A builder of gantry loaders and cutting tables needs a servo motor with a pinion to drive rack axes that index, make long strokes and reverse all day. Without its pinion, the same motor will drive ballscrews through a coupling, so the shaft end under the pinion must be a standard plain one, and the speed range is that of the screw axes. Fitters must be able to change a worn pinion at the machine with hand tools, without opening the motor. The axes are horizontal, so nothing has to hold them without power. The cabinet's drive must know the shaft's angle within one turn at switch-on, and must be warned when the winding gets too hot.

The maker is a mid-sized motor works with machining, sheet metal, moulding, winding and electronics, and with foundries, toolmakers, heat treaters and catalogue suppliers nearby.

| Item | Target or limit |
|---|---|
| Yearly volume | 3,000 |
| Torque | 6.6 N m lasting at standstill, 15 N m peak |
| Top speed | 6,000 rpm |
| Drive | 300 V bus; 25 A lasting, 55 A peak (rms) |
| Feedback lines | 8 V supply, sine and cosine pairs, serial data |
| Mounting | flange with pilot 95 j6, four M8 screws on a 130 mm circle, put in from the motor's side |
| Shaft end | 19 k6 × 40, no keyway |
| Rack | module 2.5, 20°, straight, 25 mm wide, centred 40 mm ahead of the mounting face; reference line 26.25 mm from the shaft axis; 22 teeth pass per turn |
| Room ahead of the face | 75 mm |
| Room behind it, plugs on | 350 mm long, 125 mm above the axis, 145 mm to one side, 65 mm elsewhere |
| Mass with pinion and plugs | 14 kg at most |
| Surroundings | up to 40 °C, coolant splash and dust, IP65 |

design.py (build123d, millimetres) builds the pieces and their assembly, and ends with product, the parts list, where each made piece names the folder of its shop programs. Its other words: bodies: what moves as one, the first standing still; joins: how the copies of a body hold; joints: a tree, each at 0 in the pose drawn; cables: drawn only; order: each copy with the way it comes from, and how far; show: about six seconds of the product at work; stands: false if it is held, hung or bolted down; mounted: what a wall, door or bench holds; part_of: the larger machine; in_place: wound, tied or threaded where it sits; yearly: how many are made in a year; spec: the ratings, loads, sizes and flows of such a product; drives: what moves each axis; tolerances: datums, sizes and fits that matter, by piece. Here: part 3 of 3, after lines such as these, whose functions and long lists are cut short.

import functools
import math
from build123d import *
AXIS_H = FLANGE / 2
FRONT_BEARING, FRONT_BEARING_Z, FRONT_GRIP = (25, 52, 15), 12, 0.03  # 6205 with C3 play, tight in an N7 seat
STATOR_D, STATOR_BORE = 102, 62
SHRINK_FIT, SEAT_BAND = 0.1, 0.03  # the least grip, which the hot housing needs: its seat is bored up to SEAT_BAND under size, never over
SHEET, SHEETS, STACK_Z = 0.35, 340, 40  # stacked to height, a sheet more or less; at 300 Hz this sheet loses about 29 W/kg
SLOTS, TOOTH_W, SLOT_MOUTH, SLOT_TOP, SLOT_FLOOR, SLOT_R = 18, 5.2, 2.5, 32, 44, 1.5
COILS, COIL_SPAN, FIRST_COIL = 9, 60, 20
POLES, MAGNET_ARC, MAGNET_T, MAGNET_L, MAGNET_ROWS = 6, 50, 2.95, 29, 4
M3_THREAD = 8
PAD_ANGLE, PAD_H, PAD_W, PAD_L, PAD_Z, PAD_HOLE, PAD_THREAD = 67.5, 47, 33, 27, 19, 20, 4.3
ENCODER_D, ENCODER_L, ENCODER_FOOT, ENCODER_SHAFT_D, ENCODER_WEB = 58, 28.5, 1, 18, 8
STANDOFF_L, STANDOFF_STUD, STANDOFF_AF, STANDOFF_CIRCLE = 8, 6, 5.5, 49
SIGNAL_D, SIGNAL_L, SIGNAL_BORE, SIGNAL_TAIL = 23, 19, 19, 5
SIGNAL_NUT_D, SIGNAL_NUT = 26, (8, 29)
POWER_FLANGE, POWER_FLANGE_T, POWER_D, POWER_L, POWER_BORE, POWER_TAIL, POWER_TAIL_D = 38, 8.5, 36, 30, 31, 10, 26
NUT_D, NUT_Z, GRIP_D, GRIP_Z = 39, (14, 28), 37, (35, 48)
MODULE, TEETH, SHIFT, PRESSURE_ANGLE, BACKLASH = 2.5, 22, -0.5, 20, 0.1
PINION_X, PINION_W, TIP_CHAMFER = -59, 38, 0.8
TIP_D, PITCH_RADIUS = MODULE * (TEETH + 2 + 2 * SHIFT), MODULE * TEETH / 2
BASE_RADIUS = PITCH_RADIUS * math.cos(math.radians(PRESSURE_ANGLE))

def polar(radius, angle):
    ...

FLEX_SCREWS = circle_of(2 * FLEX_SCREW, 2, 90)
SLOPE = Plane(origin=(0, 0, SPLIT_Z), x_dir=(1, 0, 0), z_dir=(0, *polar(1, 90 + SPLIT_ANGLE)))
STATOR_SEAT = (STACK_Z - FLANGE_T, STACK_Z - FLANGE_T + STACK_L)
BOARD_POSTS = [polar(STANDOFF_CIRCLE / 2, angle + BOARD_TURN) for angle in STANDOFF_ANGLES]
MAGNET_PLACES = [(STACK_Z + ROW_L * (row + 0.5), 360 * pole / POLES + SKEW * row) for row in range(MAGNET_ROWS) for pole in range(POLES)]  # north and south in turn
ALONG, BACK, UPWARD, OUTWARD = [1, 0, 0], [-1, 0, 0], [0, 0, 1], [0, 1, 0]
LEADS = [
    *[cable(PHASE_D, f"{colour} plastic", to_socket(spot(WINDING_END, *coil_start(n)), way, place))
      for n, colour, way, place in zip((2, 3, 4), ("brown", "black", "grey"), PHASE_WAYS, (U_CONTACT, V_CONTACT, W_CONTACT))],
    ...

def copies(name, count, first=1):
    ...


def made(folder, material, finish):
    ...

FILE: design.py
def bought(name, material, finish, grams, **more):
    return {"bought": name, "material": material, "finish": finish, "grams": grams, **more}


def screw(name):
    return {"bought": name, "finish": "blackened steel"}


def thread(male, size, pitch, start, end, place=(0, 0)):
    return {"male": male, "d": size, "pitch": pitch, "from": [*place, start], "to": [*place, end]}


def put(names, way, travel):
    return {"put": names if isinstance(names, list) else [names], "from": list(way), "travel": travel}


def screwed(name, count, way, travel, first=1):
    return put(copies(name, count, first), way, travel)


FRONT, REAR, SIDE = (-1, 0, 0), (1, 0, 0), (0, -1, 0)
RADIAL, SLANT = (0, *polar(1, PAD_ANGLE)), tuple(SLOPE.z_dir)
RATED_TORQUE, PEAK_TORQUE = 6.6, 15
DIE_CAST, BLACK, AMBER = "aluminium A380", "#1c1b1d paint", "#e3cf9a plastic"
ENCODER = ("optical single-turn absolute encoder 58, BiSS-C at 5 V levels, sine and cosine pairs 1 Vpp, write-protected memory for the motor's data, "
           "5 V 0.5 W, to 115 C, own bearings, blind hollow shaft 12")
POWER_SOCKET = "keyed flange socket M36 x 1.5, 3 + earth 600 V 50 A, 2 signal, rear-loaded crimp contacts, leading earth pin bonded to the shell, IP65"
POWER_PLUG = "keyed cable plug M36 x 1.5, 3 + earth 600 V 50 A, 2 signal, IP65, with gland"
FEEDBACK_PLUG = "keyed angled cable plug M23 x 1, 12 poles, IP65, with gland"
SPRING_PIN = "slotted spring pin ISO 8752 3 x 10, heavy duty, 6.32 kN"
MAGNETS, CORE_RINGS, CORE_DOWELS = copies("Magnet", POLES * MAGNET_ROWS), copies("Core ring", MAGNET_ROWS), copies("Core pin", 2 * (MAGNET_ROWS - 1))
STATOR_SHEETS, PAPERS = copies("Stator lamination", SHEETS), copies("Phase paper", 2 * COILS)
FRONT_BEARING_RINGS, REAR_BEARING_RINGS = [[f"{end} bearing inner ring-1", f"{end} bearing outer ring-1"] for end in ("Front", "Rear")]

product = {
    "name": "Brushless AC servo motor with clamped pinion",
    "yearly": 3000,
    "pieces": {
        "Housing": made("housing", "aluminium 6063-T6", BLACK),
        "Front shield": {**made("front_shield", "aluminium A356", "aluminium"), "inside": BLACK},  # its machined faces stay bare
        "Rear shield": made("rear_shield", DIE_CAST, BLACK),
        "Encoder housing": made("encoder_housing", DIE_CAST, BLACK),
        "Encoder lid": made("encoder_lid", DIE_CAST, BLACK),
        "Connector housing": made("connector_housing", DIE_CAST, BLACK),
        "Connector lid": made("connector_lid", DIE_CAST, BLACK),
        "Lid gasket": made("lid_gasket", "rubber NBR", "black rubber"),
        "Rating plate": made("rating_plate", "aluminium 5052-H32", "#29282c paint"),
        "Stator lamination": made("stator_lamination", "electrical steel M270-35A", "grey steel"),
        # PPSU is good for 180 C, above the winding's class F and the thermistors' 150 C; a maker may take aramid laminate
        "Slot liner": made("slot_liner", "PPSU", AMBER),
        "Slot wedge": made("slot_wedge", "PPSU", AMBER),
        "Phase paper": made("phase_paper", "PPSU", AMBER),
        "Shaft": made("shaft", "steel C45", "ground steel"),
        "Core ring": made("core_ring", "sintered steel", "grey steel"),
        "Balance ring": made("balance_ring", "brass C360", "brass"),
        "Pinion": made("pinion", "alloy steel 42CrMo4", "steel"),
        "Pinion hub": made("pinion_hub", "alloy steel 42CrMo4", "bright steel"),
        "Torque plate": made("torque_plate", "stainless spring steel 301", "stainless steel"),
        "Feedback board": made("feedback_board", "FR4", "green"),
        "Coil": bought("enamelled copper wire 1.0 mm, class F: motor winding of 7 turns, 7 in hand, 22 A", "copper", "copper", 135),
        "Thermistor": bought("bead of a triple PTC thermistor DIN 44082, 150 C, sleeved for 2.5 kV", "epoxy", "white plastic", 0.15),
        "Front lacing": bought("glass lacing tape 3 x 0.3, class H, 60 long", "glass fibre", "white plastic", 0.07),
        "Rear lacing": bought("glass lacing tape 3 x 0.3, class H, 70 long", "glass fibre", "white plastic", 0.08),
        "Magnet": bought("NdFeB arc magnet N38UH, R30.25 x R27.3 x 29, 50 deg", "NdFeB", "nickel", 16.1),
        "Bandage": bought("glass banding tape 0.25 with class F resin", "glass fibre", "#c9b77c plastic", 11),
        "Front bearing inner ring": {"bought": "BEARING 6205"},
        "Front bearing outer ring": {"bought": "BEARING 6205"},
        "Rear bearing inner ring": {"bought": "BEARING 6204"},
        "Rear bearing outer ring": {"bought": "BEARING 6204"},
        "Bore circlip": bought("bore circlip DIN 472 52 x 2, groove 55 x 2.15", "spring steel", "blackened spring steel", 8.8),
        "Shaft circlip": bought("shaft circlip DIN 471 25 x 1.2, groove 23.9 x 1.3", "spring steel", "blackened spring steel", 1.8),
        "Wave spring": bought("wave spring washer for bearing 6204, 46.6 x 39.2 x 0.6, 90 N", "spring steel", "bright steel", 2.3, flexible=True),
        "Shaft seal": bought("rotary shaft seal 25 x 40 x 7, type AS, FKM", "rubber FKM", "black rubber", 12),  # open side outward, greased between its lips
        "Shield O-ring": {"bought": "ORING 100x2"},
        "Encoder housing O-ring": {"bought": "ORING 87x2"},
        "Encoder lid O-ring": {"bought": "ORING 79x2"},
        "Base O-ring": {"bought": "ORING 35.5x1.5"},
        "Bearing O-ring": {"bought": "ORING 46.5x1.5"},
        "Encoder body": bought(ENCODER, "aluminium", "aluminium", 140, threads=[thread(False, 3, 0.5, 0, M3_THREAD, p) for p in FLEX_SCREWS]
                               + [thread(False, 3, 0.5, ENCODER_L, ENCODER_L - M3_THREAD, p) for p in BOARD_POSTS]),
        "Encoder shaft": bought(ENCODER, "stainless steel", "stainless steel", 55),
        "Standoff": bought("male-female hexagon standoff M3 x 8 + 6, 5.5 across flats, brass", "brass", "brass", 1.8,
                           threads=[thread(True, 3, 0.5, -0.75, -STANDOFF_STUD), thread(False, 3, 0.5, STANDOFF_L, STANDOFF_L - STANDOFF_STUD)]),
        "Board header": bought("JST B8B-PH-K header, 8 ways, 2 A", "PA66", "white plastic", 0.4),
        "Lead plug": bought("JST PHR-8 keyed plug, 8 ways, 2 A", "PA66", "white plastic", 0.5),
        "Drive header": bought("JST B10B-PH-K header, 10 ways, 2 A", "PA66", "white plastic", 0.5),
        "Drive plug": bought("JST PHR-10 keyed plug, 10 ways, 2 A", "PA66", "white plastic", 0.6),
        "Feedback socket": bought("keyed flange socket M23 x 1, 12 poles, IP65", "brass", "nickel", 32, threads=[thread(True, SIGNAL_D, 1, SIGNAL_L, SIGNAL_NUT[0] + 1)]),
        "Feedback plug": bought(FEEDBACK_PLUG, "zinc", "#c9c8cc paint", 85),
        "Feedback plug nut": bought(FEEDBACK_PLUG, "brass", "nickel", 24, threads=[thread(False, SIGNAL_D, 1, SIGNAL_NUT[0], SIGNAL_L)]),
        "Feedback gland": bought(FEEDBACK_PLUG, "brass", "nickel", 18),
        "Power socket": bought(POWER_SOCKET, "zinc", BLACK, 98, threads=[thread(True, POWER_D, 1.5, POWER_L, NUT_Z[0] + 1)]),
        "Power insert": bought(POWER_SOCKET, "PA66", "black plastic", 9),
        "Power contact": bought(POWER_SOCKET, "brass", "gold", 3),
        "Earth contact": bought(POWER_SOCKET, "brass", "gold", 3.2),
        "Earth bridge": bought(POWER_SOCKET, "brass", "nickel", 0.3),
        "Sensor contact": bought(POWER_SOCKET, "brass", "gold", 0.6),
        "Power plug": bought(POWER_PLUG, "brass", "nickel", 180),
        "Power plug insert": bought(POWER_PLUG, "PA66", "black plastic", 10),
        "Power plug nut": bought(POWER_PLUG, "brass", "nickel", 58, threads=[thread(False, POWER_D, 1.5, NUT_Z[0], POWER_L)]),
        "Earth lug": bought("angled crimp ring terminal 4 mm2, M4", "copper, tinned", "tin", 1.6),
        "Earth lock washer": bought("spring lock washer M4, DIN 127 B, 4.1 x 7.6 x 0.9", "zinc steel", "zinc steel", 0.186),
        "Lid washer": bought("serrated safety washer M3, 3.2 x 5.5 x 0.45", "spring steel", "blackened spring steel", 0.05),
        "Grommet": bought("silicone grommet, hole 16, bore 12, for a wall of 7, 180 C", "silicone", "black rubber", 1.2),
        "Power socket seal": bought("flat seal 1 mm for a flange socket M36, NBR", "rubber NBR", "black rubber", 1),
        "Feedback socket seal": bought("flat seal 0.5 mm for a flange socket M23, NBR", "rubber NBR", "black rubber", 0.2),
        "Plate pin": bought("grooved pin 1.6 x 3, round head, steel, ISO 8746", "mild steel", "blackened steel", 0.08),
        "Dowel": bought(SPRING_PIN, "spring steel", "oiled spring steel", 0.326, flexible=True),
        "Core pin": bought(f"{SPRING_PIN}, for the rotor", "spring steel", "oiled spring steel", 0.326, flexible=True),
        "Stator pin": {"bought": "ISO2338 3x8"},
        "Front screw": screw("ISO4762 M5x16"),
        "Rear screw": screw("ISO4762 M5x16"),
        "Encoder housing screw": screw("ISO4762 M3x10"),
        "Encoder lid screw": screw("ISO7380 M3x10"),
        "Clamp screw": screw("ISO4762 M6x50"),
        "Encoder screw": screw("ISO4762 M5x20"),
        "Torque plate screw": screw("ISO7380 M3x6"),
        "Board screw": screw("ISO7380 M3x6"),
        "Feedback socket screw": screw("ISO4762 M2.5x6"),
        "Base screw": screw("ISO4762 M4x10"),
        "Connector lid screw": screw("ISO4762 M3x14"),
        "Earth screw": {"bought": "ISO4762 M4x8"},
        "Power socket screw": screw("ISO4762 M3x10"),
    },
    "bodies": {
        "frame": ["Housing-1"],
        "rotor": ["Shaft-1", *CORE_RINGS, *CORE_DOWELS, *copies("Balance ring", 2), *MAGNETS, "Bandage-1", "Front bearing inner ring-1", "Rear bearing inner ring-1", "Shaft circlip-1",
                  "Pinion-1", "Pinion hub-1", *copies("Clamp screw", 4), "Encoder shaft-1", "Encoder screw-1"],
    },
    "joins": [
        *[[sheet, following, "weld"] for sheet, following in zip(STATOR_SHEETS, STATOR_SHEETS[1:])],  # six seams along the stack
        *[[sheet, "Housing-1", "press"] for sheet in STATOR_SHEETS[10::20]],
        *[[name, "Housing-1", "press"] for name in copies("Stator pin", 2)],
        *[[name, "Shaft-1", "press"] for name in (*CORE_RINGS, "Balance ring-1")],
        *[[name, CORE_RINGS[i // 2 + behind], "press"] for i, name in enumerate(CORE_DOWELS) for behind in (0, 1)],
        ["Balance ring-2", "Shaft-1", "press"],
        *[[name, "Shaft-1", "press"] for name in ("Front bearing inner ring-1", "Rear bearing inner ring-1")],  # k5 seats, each with a shoulder
        ["Front bearing outer ring-1", "Front shield-1", "press"],
        *[[name, CORE_RINGS[i // POLES], "glue"] for i, name in enumerate(MAGNETS)],
        *[["Bandage-1", name, "glue"] for name in MAGNETS],
        *[[f"Slot {kind}-{slot + 1}", f"Coil-{((slot - 1) // 2 if slot % 2 else (slot - 4) // 2) % COILS + 1}", "glue"] for slot in range(SLOTS) for kind in ("liner", "wedge")],
        *[[name, STATOR_SHEETS[SHEETS // 2], "glue"] for name in copies("Slot liner", SLOTS)],
        *[[name, f"Coil-{i % COILS + 1}", "glue"] for i, name in enumerate(PAPERS)],
        *[[f"Thermistor-{i}", f"Coil-{i}", "glue"] for i in (1, 2, 3)],
        *[[f"{end} lacing-{i + 1}", f"Coil-{i + 1}", "tie"] for end in ("Front", "Rear") for i in range(COILS)],
        ["Shaft seal-1", "Front shield-1", "press"],
        ["Dowel-1", "Housing-1", "press"],
        ["Dowel-1", "Rear shield-1", "press"],
        ["Grommet-1", "Housing-1", "snap"],
        *[[name, "Housing-1", "press"] for name in copies("Plate pin", 2)],
        ["Bore circlip-1", "Front shield-1", "snap"],
        ["Shaft circlip-1", "Shaft-1", "snap"],
        # The clamp screws, tightened crosswise to 4 N m, draw the hub up the pinion's oiled sleeve and shrink that onto the shaft.
        # The hub stays clear of the pinion's face, so all their pull goes into the cone.
        ["Pinion hub-1", "Pinion-1", "press"],
        ["Pinion-1", "Shaft-1", "press"],
        *[[f"{name} header-1", "Feedback board-1", "solder"] for name in ("Board", "Drive")],
        ["Lead plug-1", "Board header-1", "press"],  # held by its contacts and the header's detent, and pulled by hand
        ["Drive plug-1", "Drive header-1", "press"],
    ],
    "joints": [{"name": "shaft", "type": "hinge", "on": "frame", "moves": "rotor", "at": [FRONT_BEARING_Z, 0, AXIS_H], "axis": [1, 0, 0]}],
    # 21 turns a phase, 6 poles and 2.25 mWb a pole (warm, less the skew) give 0.3 N m/A: 6.6 N m at 22.1 A, 15 N m at 50 A; 6000 rpm.
    # The 6.6 N m are the lasting torque at standstill; at 6000 rpm the iron loses about 90 W, and the lasting torque is lower.
    "drives": [{"joint": "shaft", "by": ["Coil-1", "Magnet-1"], "rated": RATED_TORQUE, "peak": PEAK_TORQUE, "speed": 36000, "brake": False}],

    # Power: the cabinet's drive gives three phases from a 300 V bus, 22.1 A (33.2 A cooled, 50 A peak), through the power plug.
    #   U, V, W: 4 mm2 from three contacts to the starts of coils 2, 3 and 4. Sleeved links lead from each end to the next start
    #   (2, 5, 8 and 3, 6, 9 and 4, 7, 1), and join the ends of coils 8, 9 and 1 in the star point.
    #   Earth: 4 mm2 from the fourth contact to the lug on the housing. The socket's shell and the plug are earthed by the bridge,
    #   the connector housing by its bare seat, and the lid by its washers.
    #   Thermistors: one in each phase, in series between the thin contacts; the drive trips on them.
    #   Fuses and the current limit are the cabinet's. The winding's heat goes through the stack to the housing and the flange.
    # Feedback: the drive gives 8 V, 0.2 A through the feedback plug to the board's J2; the board makes 5 V for the encoder at J1,
    #   drives sine and cosine as pairs (1 Vpp into 120 ohm), and passes clock and data (position, motor's data) as RS-422 pairs.
    #   There is no brake; the drive's stop circuit takes the torque off.
    "cables": LEADS,
    # Each screw goes in with a medium thread locker, but for the earth screw and those of the connector lid, which have lock washers.
    "order": [
        put("Housing-1", UPWARD, 10),
        {"group": "stator", "steps": [
            *[put(sheet, REAR, 1) for sheet in STATOR_SHEETS],
            put(copies("Slot liner", SLOTS), REAR, 130),
            # The coils are wound on formers. An inserter draws them in through the slots' mouths, and pushes the wedges in behind
            # them in the same stroke; only then are the end turns pressed to shape
            put(copies("Slot wedge", SLOTS), REAR, 130),
            *[{"put": [name], "in_place": "wound"} for name in copies("Coil", COILS)],
            put(PAPERS[:COILS], FRONT, 20),
            put(PAPERS[COILS:], REAR, 20),
            put(copies("Thermistor", 3), REAR, 12),
            {"put": copies("Front lacing", COILS) + copies("Rear lacing", COILS), "in_place": "tied"}]},
        put("Stator pin-1", SIDE, 10),
        put("@stator", FRONT, 175),
        put("Stator pin-2", SIDE, 10),
        put("Grommet-1", UPWARD, 15),
        put("Dowel-1", REAR, 10),
        {"group": "rear end", "steps": [put("Rear shield-1", REAR, 10), put("Wave spring-1", FRONT, 25), put("Bearing O-ring-1", FRONT, 15), put("Shield O-ring-2", FRONT, 15)]},
        put("@rear end", REAR, 45),
        screwed("Rear screw", 4, REAR, 40),
        {"group": "front end", "steps": [
            put("Front shield-1", FRONT, 10),
            put(FRONT_BEARING_RINGS, REAR, 25),
            put("Bore circlip-1", REAR, 10),
            put("Shield O-ring-1", REAR, 25)]},
        {"group": "rotor core", "steps": [
            put(CORE_RINGS[0], REAR, 10),
            *[step for i, name in enumerate(CORE_RINGS[1:]) for step in (put(CORE_DOWELS[2 * i:2 * i + 2], REAR, 10), put(name, REAR, 10))]]},
        {"group": "rotor", "steps": [
            put("Shaft-1", UPWARD, 10),
            put("Balance ring-2", FRONT, 210),
            put("@rotor core", FRONT, 205),
            put("Balance ring-1", FRONT, 85),
            *[put(name, (0, *polar(1, angle)), 15) for name, (_, angle) in zip(MAGNETS, MAGNET_PLACES)],
            {"put": ["Bandage-1"], "in_place": "wound"},
            put(REAR_BEARING_RINGS, REAR, 45),
            put("@front end", FRONT, 80),
            put("Shaft circlip-1", FRONT, 60),
            put("Shaft seal-1", FRONT, 55)]},
        put("@rotor", FRONT, 245),  # between centres, the rear one reaching through the rear shield: the magnets pull sideways with up to 400 N
        screwed("Front screw", 4, FRONT, 25),
        {"group": "encoder", "steps": [put(["Encoder body-1", "Encoder shaft-1"], REAR, 10), put("Torque plate-1", FRONT, 10), screwed("Torque plate screw", 2, FRONT, 12)]},
        put("@encoder", REAR, 25),
        put("Encoder screw-1", REAR, 35),
        screwed("Torque plate screw", 2, REAR, 40, 3),
        screwed("Standoff", 4, REAR, 10),
        {"group": "board", "steps": [put("Feedback board-1", REAR, 10), put(["Board header-1", "Drive header-1"], REAR, 10)]},
        put("@board", REAR, 10),
        screwed("Board screw", 4, REAR, 15),
        {"group": "encoder housing", "steps": [put("Encoder housing-1", REAR, 10), put("Encoder housing O-ring-1", FRONT, 10)]},
        put("@encoder housing", REAR, 55),
        screwed("Encoder housing screw", 4, REAR, 65),
        put("Feedback socket seal-1", RADIAL, 10),
        put("Feedback socket-1", RADIAL, 15),
        screwed("Feedback socket screw", 4, RADIAL, 25),
        put(["Lead plug-1", "Drive plug-1"], REAR, 25),
        {"group": "encoder lid", "steps": [put("Encoder lid-1", REAR, 10), put("Encoder lid O-ring-1", FRONT, 10)]},
        put("@encoder lid", REAR, 15),
        screwed("Encoder lid screw", 4, REAR, 15),
        put("Earth lug-1", UPWARD, 10),
        put("Earth lock washer-1", UPWARD, 15),
        put("Earth screw-1", UPWARD, 20),
        {"group": "connector housing", "steps": [put("Connector housing-1", UPWARD, 10), put("Base O-ring-1", (0, 0, -1), 10)]},
        put("@connector housing", UPWARD, 20),
        screwed("Base screw", 4, UPWARD, 65),
        put("Power socket seal-1", OUTWARD, 10),
        put(["Power socket-1", "Power insert-1", "Earth bridge-1"], OUTWARD, 20),
        screwed("Power socket screw", 4, OUTWARD, 40),
        put(["Earth contact-1", *copies("Power contact", 3), *copies("Sensor contact", 2)], SIDE, 75),  # crimped on their leads, and pushed in through the open lid
        put("Lid gasket-1", SLANT, 15),
        put("Connector lid-1", SLANT, 20),
        put(copies("Lid washer", 2), SLANT, 25),
        screwed("Connector lid screw", 2, SLANT, 35),
        put("Rating plate-1", SIDE, 10),
        put(copies("Plate pin", 2), SIDE, 10),
        {"group": "pinion", "steps": [put("Pinion-1", FRONT, 10), put("Pinion hub-1", REAR, 20)]},
        put("@pinion", FRONT, 40),
        screwed("Clamp screw", 4, FRONT, 55),
        put(["Power plug-1", "Power plug insert-1", "Power plug nut-1"], OUTWARD, 25),
        put(["Feedback plug-1", "Feedback plug nut-1", "Feedback gland-1"], RADIAL, 20),
    ],
    "show": [{"move": {"shaft": 90}, "seconds": 0.8}, {"move": {"shaft": 180}, "seconds": 0.8}, {"move": {"shaft": 900}, "seconds": 2.2}, {"move": {"shaft": 0}, "seconds": 2.2}],
    "tolerances": {"Housing": {"features": [{"at": [STATOR_D / 2, 0, sum(STATOR_SEAT) / 2], "size": [-SEAT_BAND, 0]}]}},
    "stands": False,
    "mounted": ["Front shield-1"],
    "part_of": "rack and pinion axis of a machine",
    "spec": {
        "grams": 12000,
        "ip": 65,
        "volts": 300,
        "mates": [["Front shield-1", "PCD 130"]],
        "loads": [{"joint": "shaft", "newton_metres": PEAK_TORQUE},
                  {"on": "Pinion-1", "newtons": round(1000 * PEAK_TORQUE / BASE_RADIUS), "way": [0, *polar(1, PRESSURE_ANGLE)], "at": [PINION_X + PINION_W / 2, 0, AXIS_H - PITCH_RADIUS]}],
    },
}
